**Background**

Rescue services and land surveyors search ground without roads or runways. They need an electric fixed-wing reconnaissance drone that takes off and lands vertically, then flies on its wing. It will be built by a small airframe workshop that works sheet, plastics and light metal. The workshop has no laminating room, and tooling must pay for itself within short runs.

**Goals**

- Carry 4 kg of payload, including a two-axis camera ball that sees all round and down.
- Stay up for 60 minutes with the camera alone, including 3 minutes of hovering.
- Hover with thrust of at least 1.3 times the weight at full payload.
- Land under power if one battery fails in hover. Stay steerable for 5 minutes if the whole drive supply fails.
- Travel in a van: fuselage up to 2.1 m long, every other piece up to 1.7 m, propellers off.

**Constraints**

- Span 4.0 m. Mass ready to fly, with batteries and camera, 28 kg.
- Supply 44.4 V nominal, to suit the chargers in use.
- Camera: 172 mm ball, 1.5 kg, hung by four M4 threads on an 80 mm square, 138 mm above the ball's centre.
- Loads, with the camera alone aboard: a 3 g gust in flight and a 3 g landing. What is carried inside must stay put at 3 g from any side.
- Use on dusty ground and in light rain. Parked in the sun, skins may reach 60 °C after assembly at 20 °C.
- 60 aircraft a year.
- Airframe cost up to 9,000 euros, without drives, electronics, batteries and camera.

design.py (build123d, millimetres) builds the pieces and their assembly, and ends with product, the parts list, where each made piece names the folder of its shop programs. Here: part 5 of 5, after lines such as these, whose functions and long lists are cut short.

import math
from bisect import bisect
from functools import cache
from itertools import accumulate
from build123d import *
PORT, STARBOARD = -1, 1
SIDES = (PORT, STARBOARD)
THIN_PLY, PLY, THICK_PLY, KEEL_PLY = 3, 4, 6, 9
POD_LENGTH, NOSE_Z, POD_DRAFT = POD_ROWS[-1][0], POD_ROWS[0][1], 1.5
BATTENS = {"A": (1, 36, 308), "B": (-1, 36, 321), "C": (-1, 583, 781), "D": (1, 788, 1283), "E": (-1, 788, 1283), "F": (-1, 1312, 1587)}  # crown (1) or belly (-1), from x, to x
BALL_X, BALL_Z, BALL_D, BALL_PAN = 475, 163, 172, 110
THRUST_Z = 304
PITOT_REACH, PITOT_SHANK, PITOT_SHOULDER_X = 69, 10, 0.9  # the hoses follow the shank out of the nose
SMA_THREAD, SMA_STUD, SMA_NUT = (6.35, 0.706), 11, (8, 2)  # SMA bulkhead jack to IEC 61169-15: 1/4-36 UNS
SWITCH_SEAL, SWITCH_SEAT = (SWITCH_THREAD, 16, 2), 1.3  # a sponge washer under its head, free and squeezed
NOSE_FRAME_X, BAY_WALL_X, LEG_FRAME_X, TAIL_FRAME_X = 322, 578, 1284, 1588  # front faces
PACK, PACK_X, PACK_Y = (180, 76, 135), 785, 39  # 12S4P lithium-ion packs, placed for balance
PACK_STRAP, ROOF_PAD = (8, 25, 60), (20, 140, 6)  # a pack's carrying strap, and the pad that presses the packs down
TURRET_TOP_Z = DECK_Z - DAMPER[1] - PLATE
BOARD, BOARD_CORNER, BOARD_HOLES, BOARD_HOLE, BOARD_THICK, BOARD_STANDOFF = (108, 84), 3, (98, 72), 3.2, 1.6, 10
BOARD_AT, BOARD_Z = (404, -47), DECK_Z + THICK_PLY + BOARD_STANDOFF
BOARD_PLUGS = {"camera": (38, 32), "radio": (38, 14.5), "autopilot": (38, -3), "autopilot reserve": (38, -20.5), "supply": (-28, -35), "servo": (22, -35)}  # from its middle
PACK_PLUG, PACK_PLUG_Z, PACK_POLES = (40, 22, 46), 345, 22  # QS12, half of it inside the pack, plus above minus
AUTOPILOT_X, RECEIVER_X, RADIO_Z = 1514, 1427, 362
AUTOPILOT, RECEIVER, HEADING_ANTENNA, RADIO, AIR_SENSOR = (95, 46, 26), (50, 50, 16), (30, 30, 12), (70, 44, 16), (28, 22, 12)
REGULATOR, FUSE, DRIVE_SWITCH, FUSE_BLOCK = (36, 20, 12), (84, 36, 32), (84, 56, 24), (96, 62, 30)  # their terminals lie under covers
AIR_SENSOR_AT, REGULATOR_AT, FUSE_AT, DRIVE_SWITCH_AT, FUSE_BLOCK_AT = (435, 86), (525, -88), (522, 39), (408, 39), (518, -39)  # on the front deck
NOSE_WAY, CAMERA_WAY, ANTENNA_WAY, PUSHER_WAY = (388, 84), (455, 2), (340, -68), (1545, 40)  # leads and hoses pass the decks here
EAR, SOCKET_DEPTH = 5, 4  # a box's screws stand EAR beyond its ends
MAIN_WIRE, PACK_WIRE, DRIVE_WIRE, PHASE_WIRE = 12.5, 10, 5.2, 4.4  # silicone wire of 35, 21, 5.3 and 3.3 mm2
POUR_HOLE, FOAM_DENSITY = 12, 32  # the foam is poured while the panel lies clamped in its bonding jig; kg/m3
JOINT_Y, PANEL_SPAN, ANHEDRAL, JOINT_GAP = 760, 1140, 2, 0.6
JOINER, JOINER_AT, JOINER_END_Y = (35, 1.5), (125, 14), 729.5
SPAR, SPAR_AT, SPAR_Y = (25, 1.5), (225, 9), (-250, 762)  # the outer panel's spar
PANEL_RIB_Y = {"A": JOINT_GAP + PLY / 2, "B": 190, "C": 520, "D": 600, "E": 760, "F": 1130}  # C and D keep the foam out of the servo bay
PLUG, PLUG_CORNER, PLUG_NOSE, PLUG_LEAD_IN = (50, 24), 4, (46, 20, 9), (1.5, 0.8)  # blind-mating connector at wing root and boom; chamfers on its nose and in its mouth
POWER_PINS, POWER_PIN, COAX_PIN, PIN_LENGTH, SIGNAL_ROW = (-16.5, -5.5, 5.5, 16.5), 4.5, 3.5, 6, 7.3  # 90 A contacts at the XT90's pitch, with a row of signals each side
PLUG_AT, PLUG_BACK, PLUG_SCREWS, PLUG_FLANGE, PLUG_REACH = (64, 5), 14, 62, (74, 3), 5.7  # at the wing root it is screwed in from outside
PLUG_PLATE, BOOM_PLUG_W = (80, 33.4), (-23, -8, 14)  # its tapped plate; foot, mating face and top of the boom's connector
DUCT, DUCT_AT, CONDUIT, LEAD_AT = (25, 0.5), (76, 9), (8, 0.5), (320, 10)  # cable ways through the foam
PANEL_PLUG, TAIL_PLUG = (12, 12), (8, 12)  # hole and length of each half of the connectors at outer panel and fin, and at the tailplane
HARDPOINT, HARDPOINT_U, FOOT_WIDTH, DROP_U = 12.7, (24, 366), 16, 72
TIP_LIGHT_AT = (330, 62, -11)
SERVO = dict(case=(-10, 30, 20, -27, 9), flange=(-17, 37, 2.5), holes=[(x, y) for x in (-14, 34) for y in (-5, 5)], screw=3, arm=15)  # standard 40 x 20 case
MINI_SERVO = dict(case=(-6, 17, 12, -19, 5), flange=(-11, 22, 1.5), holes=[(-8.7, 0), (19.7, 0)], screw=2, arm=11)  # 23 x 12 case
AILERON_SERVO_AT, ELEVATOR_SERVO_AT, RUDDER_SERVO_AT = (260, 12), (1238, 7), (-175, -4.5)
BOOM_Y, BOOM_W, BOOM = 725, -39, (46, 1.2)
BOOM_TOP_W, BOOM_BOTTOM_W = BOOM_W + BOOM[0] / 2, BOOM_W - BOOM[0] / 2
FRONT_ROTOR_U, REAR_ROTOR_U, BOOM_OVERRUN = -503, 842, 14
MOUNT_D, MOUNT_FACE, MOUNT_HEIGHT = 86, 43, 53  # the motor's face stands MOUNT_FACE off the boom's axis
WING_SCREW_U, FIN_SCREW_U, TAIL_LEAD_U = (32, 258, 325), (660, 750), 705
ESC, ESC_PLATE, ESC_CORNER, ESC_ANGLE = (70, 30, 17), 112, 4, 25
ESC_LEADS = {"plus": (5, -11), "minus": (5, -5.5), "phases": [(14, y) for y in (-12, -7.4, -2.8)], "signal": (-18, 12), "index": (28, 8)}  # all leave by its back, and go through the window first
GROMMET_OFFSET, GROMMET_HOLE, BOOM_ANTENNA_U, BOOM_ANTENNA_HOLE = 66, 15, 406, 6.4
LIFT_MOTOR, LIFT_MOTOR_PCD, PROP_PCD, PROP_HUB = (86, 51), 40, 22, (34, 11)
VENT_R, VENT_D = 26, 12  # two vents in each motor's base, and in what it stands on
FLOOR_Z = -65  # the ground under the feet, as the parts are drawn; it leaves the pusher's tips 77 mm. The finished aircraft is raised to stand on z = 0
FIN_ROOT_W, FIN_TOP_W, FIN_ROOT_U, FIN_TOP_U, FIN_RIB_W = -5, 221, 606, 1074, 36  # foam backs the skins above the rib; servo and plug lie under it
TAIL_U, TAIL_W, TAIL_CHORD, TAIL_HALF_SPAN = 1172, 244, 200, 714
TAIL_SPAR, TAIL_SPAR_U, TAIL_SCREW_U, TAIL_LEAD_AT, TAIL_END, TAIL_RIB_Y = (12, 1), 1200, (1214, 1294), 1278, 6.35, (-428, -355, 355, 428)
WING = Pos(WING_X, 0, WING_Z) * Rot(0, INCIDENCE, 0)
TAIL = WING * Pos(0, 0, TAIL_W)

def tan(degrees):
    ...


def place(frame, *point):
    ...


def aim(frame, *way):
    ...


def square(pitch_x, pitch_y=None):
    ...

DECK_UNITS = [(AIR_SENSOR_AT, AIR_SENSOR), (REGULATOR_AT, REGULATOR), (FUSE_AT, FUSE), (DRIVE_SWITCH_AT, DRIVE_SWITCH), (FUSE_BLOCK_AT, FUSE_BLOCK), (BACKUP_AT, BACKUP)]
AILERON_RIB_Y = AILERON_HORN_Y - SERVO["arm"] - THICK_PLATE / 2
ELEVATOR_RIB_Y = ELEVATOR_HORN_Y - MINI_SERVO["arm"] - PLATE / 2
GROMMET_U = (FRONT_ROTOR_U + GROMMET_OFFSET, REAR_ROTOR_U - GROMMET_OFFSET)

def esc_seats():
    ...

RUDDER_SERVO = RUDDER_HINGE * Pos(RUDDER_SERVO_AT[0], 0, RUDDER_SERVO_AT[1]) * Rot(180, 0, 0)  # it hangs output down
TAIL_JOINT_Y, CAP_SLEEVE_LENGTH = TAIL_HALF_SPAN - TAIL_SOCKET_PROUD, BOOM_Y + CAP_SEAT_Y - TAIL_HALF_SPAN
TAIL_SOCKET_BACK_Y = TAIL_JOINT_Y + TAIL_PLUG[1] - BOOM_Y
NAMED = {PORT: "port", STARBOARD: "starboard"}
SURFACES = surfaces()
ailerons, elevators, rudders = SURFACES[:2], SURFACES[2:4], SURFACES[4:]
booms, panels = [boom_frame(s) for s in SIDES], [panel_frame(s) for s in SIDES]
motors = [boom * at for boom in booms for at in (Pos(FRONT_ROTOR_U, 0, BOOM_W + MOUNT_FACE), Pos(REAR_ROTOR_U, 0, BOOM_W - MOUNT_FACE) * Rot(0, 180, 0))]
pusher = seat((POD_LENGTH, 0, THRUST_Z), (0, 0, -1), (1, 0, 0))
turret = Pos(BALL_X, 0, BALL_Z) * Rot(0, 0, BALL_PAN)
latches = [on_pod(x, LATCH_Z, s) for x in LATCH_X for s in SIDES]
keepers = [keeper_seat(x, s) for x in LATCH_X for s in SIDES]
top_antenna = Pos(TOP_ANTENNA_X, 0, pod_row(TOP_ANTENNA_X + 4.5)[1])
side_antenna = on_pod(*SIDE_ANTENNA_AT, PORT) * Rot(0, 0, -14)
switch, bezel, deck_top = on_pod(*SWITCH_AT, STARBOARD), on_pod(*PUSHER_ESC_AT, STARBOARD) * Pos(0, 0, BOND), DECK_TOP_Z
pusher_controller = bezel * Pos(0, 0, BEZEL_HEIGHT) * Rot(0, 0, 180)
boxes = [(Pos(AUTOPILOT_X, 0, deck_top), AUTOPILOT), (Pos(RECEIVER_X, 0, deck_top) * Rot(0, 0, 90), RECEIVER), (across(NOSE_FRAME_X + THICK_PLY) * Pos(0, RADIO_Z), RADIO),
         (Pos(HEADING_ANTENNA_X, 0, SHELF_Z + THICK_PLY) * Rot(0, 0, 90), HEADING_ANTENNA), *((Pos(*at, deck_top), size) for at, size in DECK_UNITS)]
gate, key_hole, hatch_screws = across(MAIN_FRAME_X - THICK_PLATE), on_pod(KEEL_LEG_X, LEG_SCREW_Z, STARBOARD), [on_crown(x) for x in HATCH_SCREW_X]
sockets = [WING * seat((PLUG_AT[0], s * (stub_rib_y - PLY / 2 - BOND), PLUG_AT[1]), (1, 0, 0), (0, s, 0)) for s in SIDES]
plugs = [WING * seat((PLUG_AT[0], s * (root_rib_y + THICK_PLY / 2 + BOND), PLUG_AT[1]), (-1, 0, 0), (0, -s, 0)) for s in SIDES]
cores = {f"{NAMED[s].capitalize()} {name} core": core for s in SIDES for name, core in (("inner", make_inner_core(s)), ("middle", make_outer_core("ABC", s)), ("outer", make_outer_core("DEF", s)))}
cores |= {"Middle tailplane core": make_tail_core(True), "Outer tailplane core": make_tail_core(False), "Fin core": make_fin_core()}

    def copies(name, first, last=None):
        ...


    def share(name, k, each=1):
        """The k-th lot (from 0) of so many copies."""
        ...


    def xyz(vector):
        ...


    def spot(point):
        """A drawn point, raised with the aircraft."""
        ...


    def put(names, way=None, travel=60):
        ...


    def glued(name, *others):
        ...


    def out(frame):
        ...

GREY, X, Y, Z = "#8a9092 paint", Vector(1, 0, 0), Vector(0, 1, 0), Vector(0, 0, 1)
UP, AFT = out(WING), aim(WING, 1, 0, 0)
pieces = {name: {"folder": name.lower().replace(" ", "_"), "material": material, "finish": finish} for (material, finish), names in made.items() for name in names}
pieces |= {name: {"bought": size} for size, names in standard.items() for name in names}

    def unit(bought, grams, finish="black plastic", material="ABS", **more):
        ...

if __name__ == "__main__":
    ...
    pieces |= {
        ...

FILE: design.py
        **{name: unit(f"two-part polyurethane resin, poured, that rises to a rigid foam of {FOAM_DENSITY} kg/m3", round(core.volume * FOAM_DENSITY / 1e6), "#d9c98f plastic", "polyurethane resin") for name, core in cores.items()}}

    bodies, joints, loops, drives, joins = {"airframe": []}, [], [], [], []

    def hinge(name, at, axis, members, on="airframe", travel=None):
        bodies[name] = members
        joints.append({"name": name, "type": "hinge", "on": on, "moves": name, "at": spot(at), "axis": xyz(axis), **({"range": travel} if travel else {})})

    def drive(name, by, rated, peak, speed):
        drives.append({"joint": name, "by": by, "rated": rated, "peak": peak, "speed": speed, "brake": False})

    # ---- Rotors, pusher and camera
    rotors = [f"{NAMED[s]} {end} rotor" for s in SIDES for end in ("front", "rear")]
    lift_propellers = ["Clockwise propeller-1", "Anticlockwise propeller-1", "Anticlockwise propeller-2", "Clockwise propeller-2"]
    for k, name in enumerate(rotors):
        hinge(name, motors[k].position, UP, [*share("Lift bell", k), lift_propellers[k], *share("Propeller plate", k), *share("Propeller screw", k, 4)])
        drive(name, share("Lift stator", k) + share("Lift bell", k), 5.2, 6, 4500 * 6)
    hinge("pusher", pusher.position, X, ["Pusher bell-1", "Pusher propeller-1", "Propeller washer-1", "Propeller nut-1"])
    drive("pusher", ["Pusher stator-1", "Pusher bell-1"], 2.5, 4.3, 6500 * 6)
    hinge("camera pan", turret.position, Z, ["Turret yoke-1"])
    hinge("camera tilt", turret.position, aim(turret, 0, 1, 0), ["Camera ball-1", "Daylight window-1", "Thermal window-1"], "camera pan", [-20, 110])
    drive("camera pan", ["Turret base-1", "Turret yoke-1"], 0.3, 0.5, 120)
    drive("camera tilt", ["Turret yoke-1", "Camera ball-1"], 0.2, 0.3, 120)

    # ---- Control surfaces: each is bonded up aside, hung on its rod, and linked to its servo
    flap_steps, hang_steps, link_steps, servo_steps, brackets = [], [], [], [], []
    for k, f in enumerate(SURFACES):
        kind, j = f.name.split()[1].capitalize(), k % 2
        skins = share(f"{kind} skin", j, 2) if kind != "Elevator" else [f"{hand} elevator skin-{j + 1}" for hand in (("Left", "Right"), ("Right", "Left"))[j]]
        ribs, [lever], [rod], [case], [arm], [pushrod_] = share(f"{kind} rib", j, len(f.ribs)), *(share(f"{kind} {part}", j) for part in ("horn", "hinge rod", "servo", "servo arm", "pushrod"))
        eyes, balls, screws, nuts = (share(f"Link {part}", k, 2) for part in ("eye", "ball", "screw", "lock nut"))
        first = sum(len(g.brackets) for g in SURFACES[:k])
        brackets.append(copies("Hinge bracket", first + 1, first + len(f.brackets)))
        liners, set_screw = share(f"{kind} nose liner", j, len(f.liners)), share("Hinge rod screw", k)
        hinge(f.name, f.frame.position, f.axis, [*skins, *ribs, *liners, lever, rod, *set_screw, balls[1], screws[1]], travel=[-25, 25])
        hinge(f"{f.name} arm", f.arm.position, f.axis, [arm, balls[0], screws[0]])
        hinge(f"{f.name} link", f.eyes[0].position, f.axis, [pushrod_, *eyes, *nuts], f"{f.name} arm")  # ball joints that work in one plane
        loops.append({"between": [f"{f.name} link", f.name], "at": spot(f.eyes[1].position), "axis": xyz(f.axis)})
        drive(f.name, [case, arm], *((1.2, 2.5, 400) if kind == "Aileron" else (0.45, 0.9, 500)))
        joins += glued(skins[0], skins[1], *ribs, *liners) + glued(skins[1], *ribs, *liners) + glued(lever, *(ribs[:1] if kind == "Rudder" else skins))
        normal, chordwise = out(f.frame), aim(f.frame, 1, 0, 0)
        flap_steps.append({"group": f.name, "steps": [put(skins[1]), put(ribs + liners, normal), put(lever, -f.axis if kind == "Rudder" else normal), put(skins[0], normal)]})
        hang_steps.append([put(f"@{f.name}", chordwise, 120), put(rod, f.axis if kind == "Elevator" else -f.axis, f.flap[2] + 120), put(set_screw, out(f.rod_screw), 20)])
        along = aim(f.eyes[0], 1, 0, 0)
        link_steps.append([{"group": f"{f.name} link", "steps": [put(pushrod_), put(nuts[0], -along), put(nuts[1], along), put([eyes[0], balls[0]], -along), put([eyes[1], balls[1]], along)]},
                           {"put": [f"@{f.name} link"], "path": [xyz(f.axis * 2), xyz(-normal * 80)]}, put(screws, f.axis, 14)])
        servo_steps.append([put([case, arm], out(f.servo_seat)), put(share(f"{kind} servo screw", j, len(f.servo_screws)), out(f.servo_seat))])

    # ---- Pod
    shells, battens = ["Port pod shell-1", "Starboard pod shell-1"], [f"Seam batten {letter}-1" for letter in BATTENS]
    frames = ["Nose frame-1", "Bay wall-1", "Main frame-1", "Leg frame-1", "Tail frame-1", "Firewall-1", "Front deck-1", "Rear deck-1", "Well roof-1", *battens]
    side_plates, stub_ribs, rails = copies("Side plate", 1, 2), copies("Stub rib", 1, 2), copies("Sill rail", 1, 2)
    flanges = ["Hatch lip-1", "Rear hatch flange-1"]
    joins += glued(shells[0], shells[1], *frames, *flanges, stub_ribs[0]) + glued(shells[1], *frames, *flanges, stub_ribs[1], "Controller bezel-1") + glued("Pitot mount-1", *shells, "Pitot nut-1")
    joins += [[f"{plug}-{k}", f"{socket}-{k}", "press"] for plug, socket in (("Battery plug", "Battery pack"), ("Boom plug", "Boom socket")) for k in (1, 2)]  # held by sprung contacts
    joins += glued("Well roof-1", "Nose frame-1", "Bay wall-1") + glued("Air filter-1", "Turret base-1") + glued("Nose frame-1", "Antenna shelf-1")
    joins += glued("Battery roof-1", *side_plates, "Battery stop-1", "Roof pad-1") + glued("Battery gate-1", "Gate pad-1") + glued("Hatch arch-1", "Main frame-1")
    joins += glued(flanges[0], "Front deck-1", "Nose frame-1", "Hatch nut-1") + glued(flanges[1], "Rear deck-1", "Hatch nut-2")
    joins += glued("Front hatch seal-1", flanges[0], *rails, "Hatch arch-1") + glued("Rear hatch seal-1", flanges[1]) + [[name, "Battery tray-1", "rests"] for name in copies("Battery pack", 1, 2)]
    units = [f"{name}-1" for name in ("Autopilot", "Satellite receiver", "Radio", "Heading antenna", "Airspeed sensor", "Servo regulator", "Main fuse", "Drive switch", "Fuse block", "Back-up battery")]
    carriers = [board for board in ("Rear deck-1", "Rear deck-1", "Nose frame-1", "Antenna shelf-1", *["Front deck-1"] * len(DECK_UNITS)) for _ in SIDES] + ["Main frame-1"]
    nuts_in = lambda board: [f"Unit nut-{k + 1}" for k, carrier in enumerate(carriers) if carrier == board]
    joins += [[board, f"Unit nut-{k + 1}", "press"] for k, board in enumerate(carriers)]  # driven in by their prongs
    joins += glued("Battery tray-1", *side_plates, "Battery stop-1", "Bay wall-1", "Main frame-1", "Leg frame-1") + glued("Pod sleeve-1", *side_plates, *stub_ribs) + glued("Rear joiner-1", *side_plates, *stub_ribs)
    joins += glued("Main frame-1", *side_plates, "Front deck-1") + glued("Leg frame-1", *side_plates, "Rear deck-1") + glued("Front deck-1", "Nose frame-1", "Bay wall-1", *rails)
    joins += glued("Tail frame-1", "Rear deck-1") + glued("Rear leg-1", "Rear strut-1", "Rear foot pad-1") + glued("Main joiner-1", *copies("Joiner plug", 1, 2))
    joins += [[f"Hatch latch-{k}", f"Latch keeper-{k}", "clamp"] for k in range(1, 5)]  # the loop is drawn over centre against the seal
    screwed_down = lambda k: [put(units[k], Z, 160), put(share("Unit screw", k, 2), Z, 160)]
    with_nuts = lambda board, way, *more: {"group": board[:-2].lower(), "steps": [put(board), put(nuts_in(board), way), *more]}
    order = [
        {"group": "battery roof", "steps": [put("Battery roof-1"), put("Roof pad-1", -Z)]},
        put("Battery tray-1"), put("Battery stop-1", Z), put("@battery roof", Z), put(side_plates[0], -Y), put(side_plates[1], Y),
        with_nuts("Main frame-1", X), put("@main frame", -X, 260),
        {"group": "leg frame", "steps": [put("Leg frame-1"), put("Leg block-1", X), put(copies("Leg block washer", 1, 4), -X), put(copies("Leg block screw", 1, 4), -X)]},
        put("@leg frame", X), put("Bay wall-1", -X), put("Well roof-1", -X),
        with_nuts("Front deck-1", -Z, put(copies("Standoff", 1, 4) + rails, Z), put(copies("Standoff screw", 1, 4), -Z)), put("@front deck", -X, 500),
        with_nuts("Antenna shelf-1", -Z), with_nuts("Nose frame-1", -X, put("@antenna shelf", X)), put("@nose frame", -X), put("Hatch arch-1", Z, 160),
        with_nuts("Rear deck-1", -Z), put("@rear deck", X),
        {"group": "firewall", "steps": [put("Tail frame-1"), put(copies("Firewall post", 1, 4), X), put(copies("Post washer", 1, 4), -X), put(copies("Post screw", 1, 4), -X),
                                        put("Firewall-1", X), put(copies("Firewall screw", 1, 4), X)]}, put("@firewall", X),
        *(step for k, flange in enumerate(flanges) for step in (
            {"group": flange[:-2].lower(), "steps": [put(flange), put(share("Hatch nut", k), -out(hatch_screws[k]), 15)]}, put(f"@{flange[:-2].lower()}", Z, 120))),
        put("Pod sleeve-1", Y, 300), put("Rear joiner-1", Y, 340)]
    for k, s in enumerate(SIDES):
        joins += glued(stub_ribs[k], f"Connector plate-{k + 1}")
        order += [{"group": f"{NAMED[s]} stub rib", "steps": [put(stub_ribs[k]), put(share("Connector plate", k), -s * Y)]}, put(f"@{NAMED[s]} stub rib", s * Y)]
    order += [  # the pitot tube goes in with its hoses on, and each socket with its leads
        {"group": "pitot mount", "steps": [put("Pitot mount-1"), put("Pitot nut-1", X)]},
        {"group": "port shell", "steps": [put(shells[0]), put("@pitot mount", Y), put(battens, Y),
                                          put("Side antenna-1", out(side_antenna)), put("Antenna nut-2", -out(side_antenna), 30)]},
        {"group": "starboard shell", "steps": [put(shells[1]), put("Controller bezel-1", out(bezel)),
                                               put("Switch seal-1", out(switch)), put("Arming switch-1", out(switch)), put("Switch nut-1", -out(switch), 30)]},
        put("@port shell", -Y, 200), put("@starboard shell", Y, 200), put("Pitot tube-1", -X), put("Pitot screw-1", Y),
        *(step for k, s in enumerate(SIDES) for step in (put(share("Wing socket", k), s * Y), put(share("Connector screw", k, 2), s * Y))),
        put(["Pusher stator-1", "Pusher bell-1"], X), *({"put": copies(name, 1, 4), "path": [[-55, 0, 0], [0, 0, 120]]} for name in ("Pusher washer", "Pusher screw")),
        put("Pusher controller-1", out(bezel)), put(copies("Pusher controller screw", 1, 2), out(bezel)),
        {"group": "rear leg", "steps": [put("Rear leg-1"), put("Rear strut-1", Z, 270), put("Rear foot pad-1", -Z)]},
        put("@rear leg", -Z, 100), put("Strut cross screw-1", Y, 140), put("Blanking plug-1", out(key_hole)),
        {"group": "turret", "steps": [put(["Turret base-1", "Turret yoke-1", "Camera ball-1", "Daylight window-1", "Thermal window-1"]), put("Air filter-1", Z)]},
        {"group": "camera", "steps": [put("Camera plate-1"), put(copies("Camera damper", 1, 4), Z), put(copies("Lower damper screw", 1, 4), -Z),
                                      put("@turret", -Z), put(copies("Turret screw", 1, 4), Z)]},
        put("@camera", -Z, 200), put(copies("Upper damper screw", 1, 4), Z, 160),
        {"put": [units[2]], "path": [[50, 0, 0], [0, 0, 160]]}, put(share("Unit screw", 2, 2), X, 30),
        {"put": ["Power board-1"], "path": [[0, 0, 5], [20, 0, 0], [0, 0, 160]]}, put(copies("Board screw", 1, 4), Z, 160),
        {"put": [units[3]], "path": [[0, 0, 1], [30, 0, 0], [0, 0, 160]]}, put(share("Unit screw", 3, 2), Z, 160),
        {"put": [units[1]], "path": [[0, 0, 12], [12, 0, 0], [0, 0, 160]]}, put(share("Unit screw", 1, 2), Z, 160), *(step for k in (0, 4, 5, 6, 7, 8, 9) for step in screwed_down(k)),
        {"group": "joiner", "steps": [put("Main joiner-1"), put("Joiner plug-1", -Y), put("Joiner plug-2", Y)]}, put("@joiner", Y, 2 * JOINER_END_Y)]

    # ---- Each side: inner panel, boom with its drives and leg, outer panel, and fin
    poured = lambda *names: [{"put": [name], "in_place": "poured"} for name in names]
    for k, s in enumerate(SIDES):
        hand, title, outboard, spanways, top = NAMED[s], NAMED[s].capitalize(), s * Y, aim(panels[k], 0, s, 0), out(panels[k])
        the = lambda name: f"{name}-{k + 1}"
        upper, lower, core, edges = f"{title} inner upper skin-1", f"{title} inner lower skin-1", f"{title} inner core-1", [the("Wing nose strip"), the("Trailing strip")]
        ribs, caps = [the(name) for name in ("Root rib", "Inner rib", "Socket rib", "Dam rib", "Boom hardpoint", "End rib")], share("Spar cap", k, 2)
        joins += glued(lower, *ribs, *edges, core) + glued(upper, *ribs, *edges, core) + glued(the("Wing sleeve"), *ribs[:5]) + glued(the("Spar sleeve"), *ribs[2:], caps[0])
        joins += glued(the("Power duct"), *ribs[1:4]) + glued(the("Inner conduit"), *ribs[1:5]) + glued(ribs[0], f"Connector plate-{k + 3}") + glued(ribs[4], the("Draw plate")) + glued(ribs[5], the("Panel socket"))
        order += [
            {"group": f"{hand} root rib", "steps": [put(ribs[0]), put(share("Connector plate", k + 2), outboard)]},
            {"group": f"{hand} inner ribs", "steps": [put(the("Wing sleeve")), put(ribs[1], -outboard, 100), put(f"@{hand} root rib", -outboard), put(ribs[2:4], outboard, 260),
                                                      put(the("Power duct"), outboard, 560), put(ribs[4], outboard), put(the("Draw plate"), outboard), put(the("Inner conduit"), outboard, 600),
                                                      put(the("Spar sleeve"), spanways, 280), put(caps[0], -spanways), put(ribs[5], outboard)]},
            {"group": f"{hand} inner panel", "steps": [put(lower), put(f"@{hand} inner ribs", UP, 90), put(edges, UP, 90), put(upper, UP, 90), *poured(core), put(the("Panel socket"), spanways),
                                                       put(the("Wing plug"), -outboard), put(share("Float bush", k, 2), -outboard), put(share("Float screw", k, 2), -outboard)]},
            put(f"@{hand} inner panel", outboard, 700), put(the("Joiner screw"), outboard)]

        sleeves, washers, bolts, long_sleeves = share("Crush sleeve", k, 7), share("Boom washer", k, 7), share("Boom screw", k, 5), share("Long crush sleeve", k, 2)
        joins += glued(the("Boom"), *sleeves, *long_sleeves, the("Boom antenna"), the("Wing saddle"), the("Fin saddle"), the("Boom plug"), the("Strut socket")) + glued(the("Fin saddle"), the("Fin socket"))
        joins += [[the("Boom"), end, "press"] for end in share("Boom end plug", k, 2)] + glued(the("Front strut"), the("Strut plug"), the("Front leg")) + glued(the("Front leg"), the("Front foot pad"))
        order += [  # the boom's socket hangs out of the wing on its leads, and is pushed on before the boom goes up
            *({"group": f"{rotors[m]} drive", "steps": [put(share("Motor mount", m)), put(share("Lift stator", m) + share("Lift bell", m), out(motors[m])),
                                                        put(share("Motor screw", m, 4), -out(motors[m]), 80)]} for m in (2 * k, 2 * k + 1)),
            {"group": f"{hand} strut", "steps": [put(the("Front strut")), put(the("Strut plug"), UP)]},
            {"group": f"{hand} boom", "steps": [
                put(the("Boom")), put(sleeves[2:4] + long_sleeves + [the("Strut socket"), the("Boom antenna"), f"Grommet-{2 * k + 2}"], -UP, 80), put(sleeves[:2] + sleeves[4:] + [f"Grommet-{2 * k + 1}", the("Boom plug")], UP, 80),
                put(f"Boom end plug-{2 * k + 1}", -AFT), put(f"Boom end plug-{2 * k + 2}", AFT), put([the("Wing saddle"), the("Fin saddle")], UP), put([the("Fin socket"), the("Boom socket")], UP),
                *(step for m, at in enumerate(esc_seats()) for step in (put(share("Lift controller", 2 * k + m), out(booms[k] * at)), put(share("Controller screw", 2 * k + m, 2), out(booms[k] * at)))),
                put(f"@{rotors[2 * k]} drive", UP, 90), put(washers[:2], -UP), put(bolts[:2], -UP, 90),
                put(f"@{rotors[2 * k + 1]} drive", -UP, 90), put(washers[2:4], UP), put(share("Rear mount screw", k, 2), UP, 90),
                put(f"@{hand} strut", -UP, 80), put(the("Strut washer"), UP), put(the("Strut screw"), UP), put(the("Front leg"), -UP, 490), put(the("Front foot pad"), -Z)]},
            put(f"@{hand} boom", -UP, 400), put(washers[4:], -UP), put(bolts[2:], -UP, 100)]

        upper, lower, foam = f"{title} outer upper skin-1", f"{title} outer lower skin-1", [f"{title} {name} core-1" for name in ("middle", "outer")]
        ribs, tip, cover = [the(f"Panel rib {letter}") for letter in PANEL_RIB_Y] + [the("Aileron servo rib")], f"{title} wing tip-1", f"{title} servo cover-1"
        joins += glued(lower, upper, *ribs, *foam, the("Aileron web"), tip) + glued(upper, *ribs, *foam, the("Aileron web"), tip) + glued(the("Outer spar"), *ribs[:5], ribs[6], caps[1])
        joins += glued(the("Incidence pin"), *ribs[:2], the("Pin cap")) + glued(the("Aileron web"), *brackets[k], *ribs[1:]) + glued(tip, the("Tip light"))
        joins += glued(the("Outer conduit"), *ribs[1:]) + glued(ribs[0], the("Panel plug"))
        order += [
            {"group": f"{hand} aileron servo", "steps": [put(ribs[6]), *servo_steps[k]]},
            {"group": f"{hand} aileron web", "steps": [put(the("Aileron web")), put(brackets[k], -AFT)]}, flap_steps[k],
            {"group": f"{hand} outer ribs", "steps": [put(the("Outer spar")), put(f"@{hand} aileron servo", spanways, 500), put(ribs[3:5], spanways, 300), put(ribs[:3], -spanways, 800),
                                                      put(the("Incidence pin"), -spanways, 300), put(the("Outer conduit"), spanways, 800), put(ribs[5], spanways), put(the("Panel plug"), -spanways),
                                                      put([caps[1], the("Pin cap")], spanways), put(f"@{hand} aileron web", AFT)]},
            {"group": f"{hand} outer panel", "steps": [put(lower), put(f"@{hand} outer ribs", top, 90), put(upper, top, 90), *poured(*foam), *hang_steps[k], *link_steps[k],
                                                       put(cover, -top), put(share("Cover screw", k, 2), -spanways, 12), put(tip, spanways), put(the("Tip light"), -top)]},
            put(f"@{hand} outer panel", spanways, 320), put(the("Spar screw"), UP)]

        fin_skins, fin_ribs = [the("Left fin skin"), the("Right fin skin")], [the(name) for name in ("Fin keel", "Fin rib", "Fin top rib", "Rudder post", "Fin nose strip")]
        cap, in_keel, in_cap = f"{title} fin cap-1", [the("Servo tray"), the("Fin plug"), *share("Keel bush", k, 2)], [the("Tail socket"), *share("Cap sleeve", k, 2)]
        joins += glued(fin_skins[0], fin_skins[1], *fin_ribs, the("Fin core")) + glued(fin_skins[1], *fin_ribs, the("Fin core")) + glued(fin_ribs[3], *brackets[4 + k])
        joins += glued(fin_ribs[0], *in_keel) + glued(cap, fin_ribs[2], *in_cap) + glued(the("Fin conduit"), *fin_ribs[1:3])
        order += [
            {"group": f"{hand} keel", "steps": [put(fin_ribs[0]), put(in_keel, UP), *servo_steps[4 + k]]},
            {"group": f"{hand} fin cap", "steps": [put(cap), put(in_cap, -outboard), put(fin_ribs[2], -UP), put(share("Fin cap screw", k, 2), -UP)]},
            {"group": f"{hand} rudder post", "steps": [put(fin_ribs[3]), put(brackets[4 + k], -aim(rudders[k].frame, 1, 0, 0))]}, flap_steps[4 + k],
            {"group": f"{hand} fin", "steps": [put(fin_skins[k]), put(f"@{hand} keel", -outboard), put(fin_ribs[4], -outboard), put(fin_ribs[1], -outboard), put(the("Fin conduit"), UP, 200),
                                               put(f"@{hand} rudder post", -outboard), {"put": [fin_skins[1 - k]], "path": [xyz(-outboard * 4), xyz(UP * 20), xyz(-outboard * 60)]},
                                               put(f"@{hand} fin cap", UP), *poured(the("Fin core")), *hang_steps[4 + k], *link_steps[4 + k]]}]

    # ---- Tailplane, which is joined to the fins and set on the booms with them; then packs, hatches and propellers
    upper, lower, foam = "Upper tailplane skin-1", "Lower tailplane skin-1", ["Middle tailplane core-1", *copies("Outer tailplane core", 1, 2)]
    tail_ribs = ["Tailplane rib-1", *copies("Tailplane dam rib", 1, 2), "Tailplane rib-2"]
    end_ribs, servo_ribs = copies("Tailplane end rib", 1, 2), copies("Elevator servo rib", 1, 2)
    within_skins = [*tail_ribs, *end_ribs, *servo_ribs, *foam, "Elevator web-1", "Tailplane nose strip-1"]
    joins += glued(lower, *within_skins) + glued(upper, *within_skins) + glued("Tailplane spar-1", *tail_ribs, *end_ribs, *servo_ribs)
    joins += glued("Elevator web-1", *brackets[2], *brackets[3], *tail_ribs, *servo_ribs)
    joins += [join for k in (0, 1) for join in glued(f"Tail conduit-{k + 1}", tail_ribs[3 * k], servo_ribs[k]) + glued(end_ribs[k], f"Tail plug-{k + 1}")]

    order += [
        *({"group": f"{NAMED[s]} elevator servo", "steps": [put(servo_ribs[k]), *servo_steps[2 + k]]} for k, s in enumerate(SIDES)),
        {"group": "elevator web", "steps": [put("Elevator web-1"), put(brackets[2] + brackets[3], -AFT)]}, flap_steps[2], flap_steps[3],
        {"group": "tailplane ribs", "steps": [put("Tailplane spar-1"), *(step for k, s in enumerate(SIDES) for step in (
            put(tail_ribs[1 + k], s * Y, 400), put(f"@{NAMED[s]} elevator servo", s * Y, 400), put(tail_ribs[3 * k], s * Y, 320), put(share("Tail conduit", k), s * Y, 350),
            put(end_ribs[k], s * Y), put(share("Tail plug", k), s * Y))), put("@elevator web", AFT)]},
        {"group": "tailplane", "steps": [put(lower), put("@tailplane ribs", UP), put("Tailplane nose strip-1", UP), put(upper, UP), *poured(*foam),
                                         *(step for k, s in enumerate(SIDES) for step in (put(f"{NAMED[s].capitalize()} servo fairing-1", UP), put(share("Fairing screw", k, 2), -s * Y, 30))),
                                         *hang_steps[2], *hang_steps[3], *link_steps[2], *link_steps[3]]},
        {"group": "tail", "steps": [put("@tailplane"), *(step for k, s in enumerate(SIDES) for step in (
            put(f"@{NAMED[s]} fin", s * Y), put(share("Tailplane washer", k, 2), s * Y), put(share("Tailplane screw", k, 2), s * Y)))]},
        put("@tail", UP, 90), put(copies("Fin screw", 1, 4), -UP, 100),
        *({"put": [name], "path": [[BAY_WALL_X + PLY + 4 + PACK_STRAP[0] - PACK_X, 0, 0], [0, 0, 300]]} for name in copies("Battery pack", 1, 2)),
        {"group": "gate", "steps": [put("Battery gate-1"), put("Gate pad-1", X)]}, {"put": ["@gate"], "path": [[0, 0, 5], [-40, 0, 0], [0, 0, 260]]},
        put("Gate screw-1", -X, 30), put(copies("Battery plug", 1, 2), -X, 40)]
    riveted = lambda name, k, at, lot: [put(share(name, k), out(keepers[k]), 30), put(share("Latch rivet", lot, 2), out(at), 30)]
    for h, hatch in enumerate(("Front hatch-1", "Rear hatch-1")):
        fittings = [] if h else [put("Top antenna-1", Z), put("Antenna nut-1", -Z)]
        order += [put(f"{hatch[:-2]} seal-1", Z, 200),
                  {"group": hatch[:-2].lower(), "steps": [put(hatch), *fittings, *(step for k in (2 * h, 2 * h + 1) for step in riveted("Latch keeper", k, keepers[k], k + 4))]},
                  put(f"@{hatch[:-2].lower()}", Z, 200), *(step for k in (2 * h, 2 * h + 1) for step in riveted("Hatch latch", k, latches[k], k)),
                  put(share("Hatch screw", h), out(hatch_screws[h]), 30)]
    for k, at in enumerate(motors):
        order += [put(lift_propellers[k], out(at)), put(share("Propeller plate", k), out(at)), put(share("Propeller screw", k, 4), out(at))]
    order += [put("Pusher propeller-1", X), put("Propeller washer-1", X), put("Propeller nut-1", X)]

    # ---- Wiring
    # 44.4 V drive rail, 141 A hovering with the camera alone, 335 A with rotors and pusher at full thrust: two 12S packs in parallel, each by its QS12 plug and a pair of 21 mm2 wires
    #   -> 350 A fuse -> drive switch -> fuse block, on 35 mm2 wire with bolted lugs. Both upper poles go to the fuse, and both lower ones to the minus bar.
    #   The autopilot holds the total to 340 A, 170 A a pack; the controllers' own limits add up to 215 A a pack, and one pack alone carries the hover.
    #   The packs' leads rise from the top of fuse and block, ahead of the packs' way out, and are laid over the sills while the packs are changed.
    #   The switch precharges the controllers, latches, and needs no other rail to stay on; the key closes it, and the key or the radio's remote stop opens it.
    #   It reports current, voltage and the packs' thermistors to the autopilot on CAN.
    # Each of the five controllers has its own 80 A fuse, a pair of 5.3 mm2 wires, and three 3.3 mm2 phase wires to its motor. They limit the current to
    #   88 A (lift, 6 N m) and 77 A (pusher, 4.3 N m). By the motor's Hall index, the pusher's controller holds the blades level in hover and on the ground.
    #   They brake with 8 A each at most, which flows back through the switch into the packs; a pack cuts off at 50 A of charge, as from a much fuller partner.
    #   In every root and boom connector the poles are plus, minus (front rotor), minus, plus (rear rotor), so either boom serves on either side.
    # 44.4 V, 10 A, always live, from the drive switch to the power board, where every branch has its own fuse:
    #   12 V 2 A to the camera turret; 12 V 1 A to the radio; 5 V 2 A to the autopilot, which feeds the satellite receiver and the airspeed sensor;
    #   5 V 2 A to charge the back-up battery; and 44.4 V to the servo regulator, whose 7.4 V, 14 A at most, goes by the autopilot's servo rail to six servos and two tip lights.
    # 7.4 V back-up, 15 A at most, to the autopilot's second input and its servo rail. If the drive rail fails in flight, it keeps the autopilot, its sensors,
    #   the servos and the radio's command link working for a glide of over 10 minutes. The autopilot lets it go once it is disarmed.
    #   Its change-over closes only when the servo rail falls below 6.5 V, so it gives nothing, and stays full, while the regulator runs.
    # Each boom's 1090 MHz antenna reaches the autopilot's air-traffic receiver by three lengths of coaxial cable: in the boom, in the wing's duct and in the pod.
    # Heading comes from the two satellite antennas, 1080 mm apart, so the drive currents cannot upset it.
    # The autopilot drives the servos and controllers through one multicore cable to each wing socket, and one lead to the pusher controller.
    # Every joint that is screwed has a keyed plug: wing root, boom, outer panel, fin and tailplane. Video and the turret's commands run between camera and radio.
    # A grey cable is all the cores of one lead (three for a servo, two for a light), and the clear hose is a pair; in-line plugs at each
    #   controller and servo, the slack by which a socket is drawn out, and the ties that hold the cables are not drawn
    cables, RED, BLACK, SIGNAL, COAX = [], "#b3201c plastic", "black rubber", "#55595c plastic", "#9a7b4f plastic"

    def cable(diameter, finish, *corners):
        """Straight runs between corners, with bends of three diameters' radius."""
        corners = [Vector(corner) for corner in corners]
        ways = [(b - a).normalized() for a, b in zip(corners, corners[1:])]
        points = [(corners[0], ways[0])]
        for corner, before, after in zip(corners[1:], ways, ways[1:]):
            reach = 3.1 * diameter * tan(before.get_angle(after) / 2)
            points += [(corner - before * reach, before), (corner + after * reach, after)]
        cables.append({"d": diameter, "finish": finish, "through": [["airframe", spot(at), xyz(way)] for at, way in [*points, (corners[-1], ways[-1])]]})

    def within(frame, *points, side=1):
        return [place(frame, u, side * y, w) for u, y, w in points]

    def off_board(name, z):
        """From a plug straight up to z."""
        x, y = (middle + off for middle, off in zip(BOARD_AT, BOARD_PLUGS[name]))
        return [(x, y, BOARD_Z + BOARD_THICK), (x, y, z)]

    def off_unit(box, x, y, z):
        """From the top of a unit straight up to z."""
        top = place(box[0], x, y, box[1][2])
        return [top, Vector(top.X, top.Y, z)]

    def on_unit(box, x, y, z):
        """On a unit's front (-1) or rear (1) face."""
        return place(box[0], x * box[1][0] / 2, y, z - deck_top)

    def into_autopilot(diameter, side, lane):
        """Beside the satellite receiver, and down into a socket."""
        x, y, floor = AUTOPILOT_X + (-41, -32, -17, -7, 12)[lane], side * (33 + 4.5 * lane), deck_top + AUTOPILOT[2] - SOCKET_DEPTH
        return [(LEG_FRAME_X - 20, y, 372), (RECEIVER_X - 40, y, 362), (x - 24, y, 361), (x, side * 16, floor + 4.1 * diameter), (x, side * 16, floor)]

    def to_autopilot(diameter, side, lane, start=500):
        """Along the hatch's sill and outside the battery bay, so that the packs lift out freely, then in through the side plate."""
        y, z = side * 104, 340 + 4.2 * lane
        return [(start, y, z), (1150 + 5 * lane, y, z), (1200 + 5 * lane, side * 50, z), *into_autopilot(diameter, side, lane)]

    def drive_wire(side, lane, pole):
        """From the fuses' row or the minus bar over to the sill, and aft through the main frame."""
        x, y, z = FUSE_BLOCK_AT[0] + (-4 if side > 0 else -26) + 5.5 * lane, FUSE_BLOCK_AT[1] + (-19 if pole == RED else 19), 367 - 5.3 * lane
        high = z + (35 if side > 0 else 28)
        return [(x, y, deck_top + FUSE_BLOCK[2]), (x, y, high), (x, side * 95, high), (620, side * 95, high), (700, side * 95, z)]

    def into_controller(at, lead, depth):
        """The last corner of a lead, so far behind a controller, and its end on the controller's back."""
        return within(at, (*lead, -ESC[2] - depth), (*lead, -ESC[2]))

    POLES, TERMINAL = (RED, BLACK, BLACK, RED), {RED: ESC_LEADS["plus"], BLACK: ESC_LEADS["minus"]}
    sensor, regulator, fuse, drive_switch, fuse_block, backup = boxes[4:]
    plug_x, high, low, radio_x = PACK_X - PACK_PLUG[0] / 2, PACK_PLUG_Z + PACK_POLES / 2, PACK_PLUG_Z - PACK_POLES / 2, NOSE_FRAME_X + THICK_PLY + RADIO[2] - SOCKET_DEPTH
    for s in SIDES:
        cable(PACK_WIRE, RED, (plug_x, s * PACK_Y, high), (735, s * PACK_Y, high), *off_unit(fuse, 33, 9 * s, 418)[::-1])
        cable(PACK_WIRE, BLACK, (plug_x, s * PACK_Y, low), (715, s * PACK_Y, low), *off_unit(fuse_block, 37, 19 + 6 * s, 410)[::-1])
    cable(MAIN_WIRE, RED, on_unit(fuse, -1, 0, 343), on_unit(drive_switch, 1, 0, 343))
    cable(MAIN_WIRE, RED, *off_unit(drive_switch, 22, 0, 399), *off_unit(fuse_block, -37, 0, 399)[::-1])
    cable(4, BLACK, *off_unit(drive_switch, 34, -21, 372), *off_unit(fuse_block, -42, 25, 372)[::-1])
    for s, y in zip(SIDES, (10, 14)):  # the packs' thermistors
        cable(2, SIGNAL, (plug_x, s * PACK_Y, PACK_PLUG_Z), (745, s * PACK_Y, PACK_PLUG_Z), (715, y, PACK_PLUG_Z - 12), (620, y, PACK_PLUG_Z), (468, y, PACK_PLUG_Z),
              on_unit(drive_switch, 1, y - 34, PACK_PLUG_Z))
    cable(3, SIGNAL, *within(switch, (0, 0, SWITCH_SEAT - 26), (0, 0, -48)), (345, 56, 298), (NOSE_WAY[0] - 4, NOSE_WAY[1], 298), (NOSE_WAY[0] - 4, NOSE_WAY[1], 365), *off_unit(drive_switch, -30, 19, 365)[::-1])
    cable(2.5, SIGNAL, (radio_x, 23, RADIO_Z - 15), on_unit(drive_switch, -1, 23 - DRIVE_SWITCH_AT[1], RADIO_Z - 15))
    cable(2.5, SIGNAL, *off_unit(drive_switch, 30, 20, 364), *to_autopilot(2.5, STARBOARD, 2, 490))
    cable(4, SIGNAL, *off_unit(drive_switch, -32, -19, 371), *off_board("supply", 371)[::-1])

    for lane, pole in ((4, RED), (5, BLACK)):
        path, end = drive_wire(STARBOARD, lane, pole), into_controller(pusher_controller, TERMINAL[pole], 18)
        cable(DRIVE_WIRE, pole, *path, (1172 - 4 * lane, *path[-1][1:]), (1235 - 4 * lane, 45, end[0].Z), (1400, 45, end[0].Z), *end)
    for lead, (y, z) in zip((ESC_LEADS["index"], *ESC_LEADS["phases"]), ((-2.3, -2.3), (2.3, 2.3), (-2.3, 2.3), (2.3, -2.3))):  # the Hall index and three phases
        cable(*((2.5, SIGNAL) if lead == ESC_LEADS["index"] else (PHASE_WIRE, BLACK)), *into_controller(pusher_controller, lead, 40)[::-1],
              (1580, 6 + y, 300 + z), (1615, 6 + y, 300 + z), (1665, y, THRUST_Z + VENT_R + z), (POD_LENGTH, y, THRUST_Z + VENT_R + z))
    end = into_controller(pusher_controller, ESC_LEADS["signal"], 38)
    cable(2.5, SIGNAL, (AUTOPILOT_X + 36, 16, deck_top + AUTOPILOT[2] - SOCKET_DEPTH), (AUTOPILOT_X + 36, 16, 360), (*PUSHER_WAY, 360), (*PUSHER_WAY, 312), (end[0].X, end[0].Y, 312), *end)

    cable(3, SIGNAL, *off_board("autopilot", 364), *to_autopilot(3, PORT, 0, 490))
    cable(3, SIGNAL, *off_board("autopilot reserve", 386), (456, -45, 384), (456, 20, 384), (470, 68, 372), *off_unit(backup, -22, 0, 366)[::-1])
    cable(4, SIGNAL, *off_unit(backup, 22, 0, 366), *to_autopilot(4, STARBOARD, 4, 600))
    cable(4, SIGNAL, *off_board("servo", 358), *off_unit(regulator, -12, 0, 358)[::-1])
    cable(4, SIGNAL, *off_unit(regulator, 12, 0, 357), *to_autopilot(4, PORT, 2, 575))
    cable(3, SIGNAL, (radio_x, 0, RADIO_Z + 15), (385, 0, RADIO_Z + 15), (425, -80, RADIO_Z + 15), *to_autopilot(3, PORT, 4, 475))
    cable(3, SIGNAL, *off_board("radio", RADIO_Z + 19), (390, -23, RADIO_Z + 19), (360, -23, RADIO_Z + 15), (radio_x, -23, RADIO_Z + 15))
    cable(3.5, SIGNAL, *off_board("camera", 358), (CAMERA_WAY[0] + 7, CAMERA_WAY[1], 358), (CAMERA_WAY[0] + 7, CAMERA_WAY[1], TURRET_TOP_Z))
    cable(3, SIGNAL, *((x, CAMERA_WAY[1], z) for x, z in ((radio_x, RADIO_Z - 15), (CAMERA_WAY[0] - 8, RADIO_Z - 15), (CAMERA_WAY[0] - 8, TURRET_TOP_Z))))
    cable(2.5, SIGNAL, *off_unit(sensor, 8, 0, 352), *to_autopilot(2.5, STARBOARD, 1, 480))
    cable(4, "clear", (PITOT_SHOULDER_X + 30, 0, NOSE_Z), (200, 0, 300), (345, 30, 306), (NOSE_WAY[0] + 4, NOSE_WAY[1], 306), (NOSE_WAY[0] + 4, NOSE_WAY[1], 355), *off_unit(sensor, -8, 0, 355)[::-1])
    cable(2.5, SIGNAL, *off_unit(boxes[1], 16, -12, 361), (AUTOPILOT_X - 41, 16, 361), (AUTOPILOT_X - 41, 16, deck_top + AUTOPILOT[2] - SOCKET_DEPTH))
    cable(2.5, COAX, *within(boxes[3][0], (0, -HEADING_ANTENNA[1] / 2, 6), (0, -HEADING_ANTENNA[1] / 2 - 20, 6)), (420, 80, 381), *to_autopilot(2.5, STARBOARD, 3, 475)[:3],
          (1225, 20, 353), (LEG_FRAME_X - 20, 20, 362), *off_unit(boxes[1], 16, 12, 362)[::-1])
    cable(2.5, COAX, (radio_x, 23, RADIO_Z + 15), (372, 23, RADIO_Z + 15), (395, 72, 378), (465, 72, 408), (470, -50, 418), (555, -30, 420),
          *within(top_antenna, (0, 0, -36), (0, 0, -SMA_STUD)))  # with slack for the hatch to be lifted and unplugged
    cable(2.5, COAX, (radio_x, -23, RADIO_Z - 15), (radio_x + 9, -23, RADIO_Z - 15), (radio_x + 9, -45, RADIO_Z - 15), (*ANTENNA_WAY, RADIO_Z - 15), (*ANTENNA_WAY, 308),
          *within(side_antenna, (0, 0, -SMA_STUD)))

    def into_connector(at, x, y, depth):
        """The last corner of a lead, so far behind a root connector, and its contact."""
        return within(at, (x, y, -PLUG_BACK - depth), (x, y, -PLUG_BACK))

    for k, s in enumerate(SIDES):
        wing, boom, panel = (lambda *points, frame=frame, side=side: within(frame, *points, side=side) for frame, side in ((WING, s), (booms[k], 1), (panels[k], s)))
        in_duct = lambda u, w: wing((DUCT_AT[0] + u, 190, DUCT_AT[1] + w), (DUCT_AT[0] + u, BOOM_Y - PLUG[1] / 2, DUCT_AT[1] + w))
        upper_row = -s * SIGNAL_ROW  # in a root connector's own frame
        for n, (x, pole, at) in enumerate(zip(POWER_PINS, POLES, square(6))):
            path, (turn, contact) = drive_wire(s, n, pole), into_connector(sockets[k], x, 0, 16.2)
            cable(DRIVE_WIRE, pole, *path, (turn.X, turn.Y, path[-1][2]), turn, contact)
            cable(DRIVE_WIRE, pole, *into_connector(plugs[k], -x, 0, 10)[::-1], *in_duct(at[0] - 3, at[1]))
        turn, contact = into_connector(sockets[k], 12, upper_row, 18)
        cable(5, SIGNAL, *into_autopilot(5, s, 3)[::-1], (1200, s * 50, 388), (turn.X, s * 50, 388), (turn.X, s * 62, turn.Z), contact)
        cable(5, SIGNAL, *into_connector(plugs[k], -12, -upper_row, 10)[::-1], *in_duct(6.5, 0))
        turn, contact = into_connector(sockets[k], 0, SIGNAL_ROW, 70)
        cable(2, COAX, contact, turn, (turn.X, turn.Y, 394), (1200, s * 29, 394), (LEG_FRAME_X - 20, s * 29, 350), (RECEIVER_X - 40, s * 29, 342), (AUTOPILOT_X - 30, s * 30, 342),
              (AUTOPILOT_X - 30, s * AUTOPILOT[1] / 2, 342))
        cable(2, COAX, *into_connector(plugs[k], 0, SIGNAL_ROW, 10)[::-1], *in_duct(-3, -s * 8.5))

        def to_controller(m, lead, depth, *lane_from):
            """Along the boom behind a controller from u, and into its back."""
            turn, end = into_controller(esc_seats()[m], lead, depth)
            return [*((u, turn.Y, turn.Z) for u in lane_from), turn, end]

        def off_boom_plug(x, y, w, *corners):
            """From a contact straight down to w, and on by corners; heights are from the boom's axis."""
            return [(DROP_U + x, y, BOOM_PLUG_W[0]), *((u, y, BOOM_W + w) for u, y, w in ((DROP_U + x, y, w), *corners))]

        supplies = (((-19,), 103), ((-3,), 90), ((-14, (126, 1, 0)), 181), ((-6.5, (120, 4, 4)), 172))  # each wire's first corners, and where it joins its lane
        for n, (x, pole, (corners, joins_at)) in enumerate(zip(POWER_PINS, POLES, supplies)):
            cable(DRIVE_WIRE, pole, *boom(*off_boom_plug(x, 0, *corners), *to_controller(n // 2, TERMINAL[pole], 16.2, joins_at)))
        cable(2, SIGNAL, *boom(*off_boom_plug(16, -SIGNAL_ROW, 8), *to_controller(0, ESC_LEADS["signal"], 11.5)))
        cable(2, SIGNAL, *boom(*off_boom_plug(-12, -SIGNAL_ROW, 4, (116, -6, 2), (174, -5, 0)), *to_controller(1, ESC_LEADS["signal"], 11.5)))
        for m, (motor_u, way) in enumerate(((FRONT_ROTOR_U, -1), (REAR_ROTOR_U, 1))):
            for lead, (du, y, leaves, dip) in zip(ESC_LEADS["phases"], ((-2.6, 0, 21, 10), (1.3, 2.25, 26, 8), (1.3, -2.25, 22, 2))):  # a bundle of three through the grommet
                u, w = GROMMET_U[m] - way * du, BOOM_W - way * (MOUNT_FACE + 4 + du)
                cable(PHASE_WIRE, BLACK, *boom(*to_controller(m, lead, 21.2, u - way * leaves)[::-1], (u, way * y, BOOM_W + way * dip), (u, way * y, w),
                                               (motor_u - way * (LIFT_MOTOR[0] / 2 + 4), way * y, w)))
        cable(2, COAX, *boom(*off_boom_plug(0, SIGNAL_ROW, 2, (96, 13, 12.5), (250, 13, 12.5), (340, 8, 0), (BOOM_ANTENNA_U, 0, 0)), (BOOM_ANTENNA_U, 0, BOOM_BOTTOM_W + 5)))
        cable(4, SIGNAL, *boom(*off_boom_plug(14, SIGNAL_ROW, 0, (160, 8.5, 15.5), (400, 8.5, 15.5), (FIN_SCREW_U[0] + 10, 8.5, 5), (TAIL_LEAD_U, 0, 5)), (TAIL_LEAD_U, 0, FIN_ROOT_W - PANEL_PLUG[1])))
        off_fin_plug = lambda y: boom((TAIL_LEAD_U, y, FIN_ROOT_W + PANEL_PLUG[1]), (TAIL_LEAD_U, y, 18))
        cable(3, SIGNAL, *off_fin_plug(-2), *within(booms[k] * RUDDER_SERVO, (-50, 0, -15), (MINI_SERVO["case"][0], 0, -15)))
        cable(1.3, SIGNAL, *off_fin_plug(2), *boom((1050, 0, 28), (TAIL_LEAD_AT, 0, 28), (TAIL_LEAD_AT, 0, FIN_TOP_W), (TAIL_LEAD_AT, s * 4, TAIL_W - 12), (TAIL_LEAD_AT, s * 4, TAIL_W),
                                                   (TAIL_LEAD_AT, s * TAIL_SOCKET_BACK_Y, TAIL_W)))  # the elevator's lead is a flat ribbon of three cores
        cable(3, SIGNAL, *within(TAIL, (TAIL_LEAD_AT, TAIL_JOINT_Y - TAIL_PLUG[1], 0), (TAIL_LEAD_AT, ELEVATOR_RIB_Y - 15, 0), (ELEVATOR_SERVO_AT[0] + MINI_SERVO["case"][1], ELEVATOR_RIB_Y - 15, 3), side=s))

        cable(4, SIGNAL, *into_connector(plugs[k], -16, upper_row, 16)[::-1], *wing((106, 178, 33), (128, 178, 35.6), (170, 178, 34), (LEAD_AT[0], 180, LEAD_AT[1]),
                                                                                    (LEAD_AT[0], JOINT_Y - PANEL_PLUG[1], LEAD_AT[1])))  # aileron and tip light, over the joiner's sleeve
        servo_u, light_u, light_y = LEAD_AT[0] - 1.3, LEAD_AT[0] + 1.7, PANEL_SPAN + TIP_LIGHT_AT[1]
        cable(3, SIGNAL, *panel((servo_u, PANEL_PLUG[1], LEAD_AT[1]), (servo_u, AILERON_RIB_Y - 17, LEAD_AT[1]), (AILERON_SERVO_AT[0] + SERVO["case"][1], AILERON_RIB_Y - 17, LEAD_AT[1])))
        cable(2, SIGNAL, *panel((light_u, PANEL_PLUG[1], LEAD_AT[1]), (light_u, PANEL_SPAN, LEAD_AT[1]), (TIP_LIGHT_AT[0], light_y, 6), (TIP_LIGHT_AT[0], light_y, TIP_LIGHT_AT[2] + 8)))

    spin = lambda turns: {name: turns * 360 * way for name, way in zip(rotors, (-1, 1, 1, -1))}
    steer = lambda roll, pitch, yaw: {f"{NAMED[s]} {name}": angle for s in SIDES for name, angle in (("aileron", roll), ("elevator", s * pitch), ("rudder", yaw))}
    product = {
        "name": "Electric VTOL reconnaissance quadplane",
        "yearly": 60,
        "pieces": pieces, "bodies": bodies, "joins": joins, "joints": joints, "loops": loops, "drives": drives, "cables": cables, "order": order,
        "balances": True,
        "tools": [{"on": "Camera plate-1", "at": [BALL_X, 0, TURRET_TOP_Z - FLOOR_Z], "payload_kg": 4}],  # the camera ball's 1.5 kg counts toward it
        "show": [
            {"move": steer(22, 22, 22), "seconds": 0.6}, {"move": steer(-22, -22, -22), "seconds": 0.8},
            {"move": steer(0, 0, 0) | spin(4), "seconds": 1.6, "steady": True},
            {"move": spin(7) | {"pusher": 4 * 360, "camera pan": 70, "camera tilt": 30}, "seconds": 1.5, "steady": True},
            {"move": steer(10, -8, 8) | {"pusher": 9 * 360, "camera pan": 170, "camera tilt": 75}, "seconds": 1.7, "steady": True}],
        "spec": {"grams": 28000,
                 "volts": 44.4, "size": [None, 4000, None],
                 "loads": [  # for one side: full thrust of the drives; the outer panel's lift in a 3 g gust; the tailplane at full elevator; the feet in a 3 g landing
                     *({"on": f"Lift stator-{k}", "newtons": 126, "way": xyz(UP)} for k in (1, 2)), {"on": "Pusher stator-1", "newtons": 110, "way": xyz(-X)},
                     {"on": "Outer spar-1", "newtons": 253, "way": xyz(UP), "at": spot(place(panels[0], SPAR_AT[0], PORT * 520, SPAR_AT[1]))},
                     {"on": "Tailplane spar-1", "newtons": 124, "way": xyz(-UP)},
                     {"on": "Rear strut-1", "newtons": 620, "way": xyz(Z)}, {"on": "Front strut-1", "newtons": 175, "way": xyz(Z)}]}}
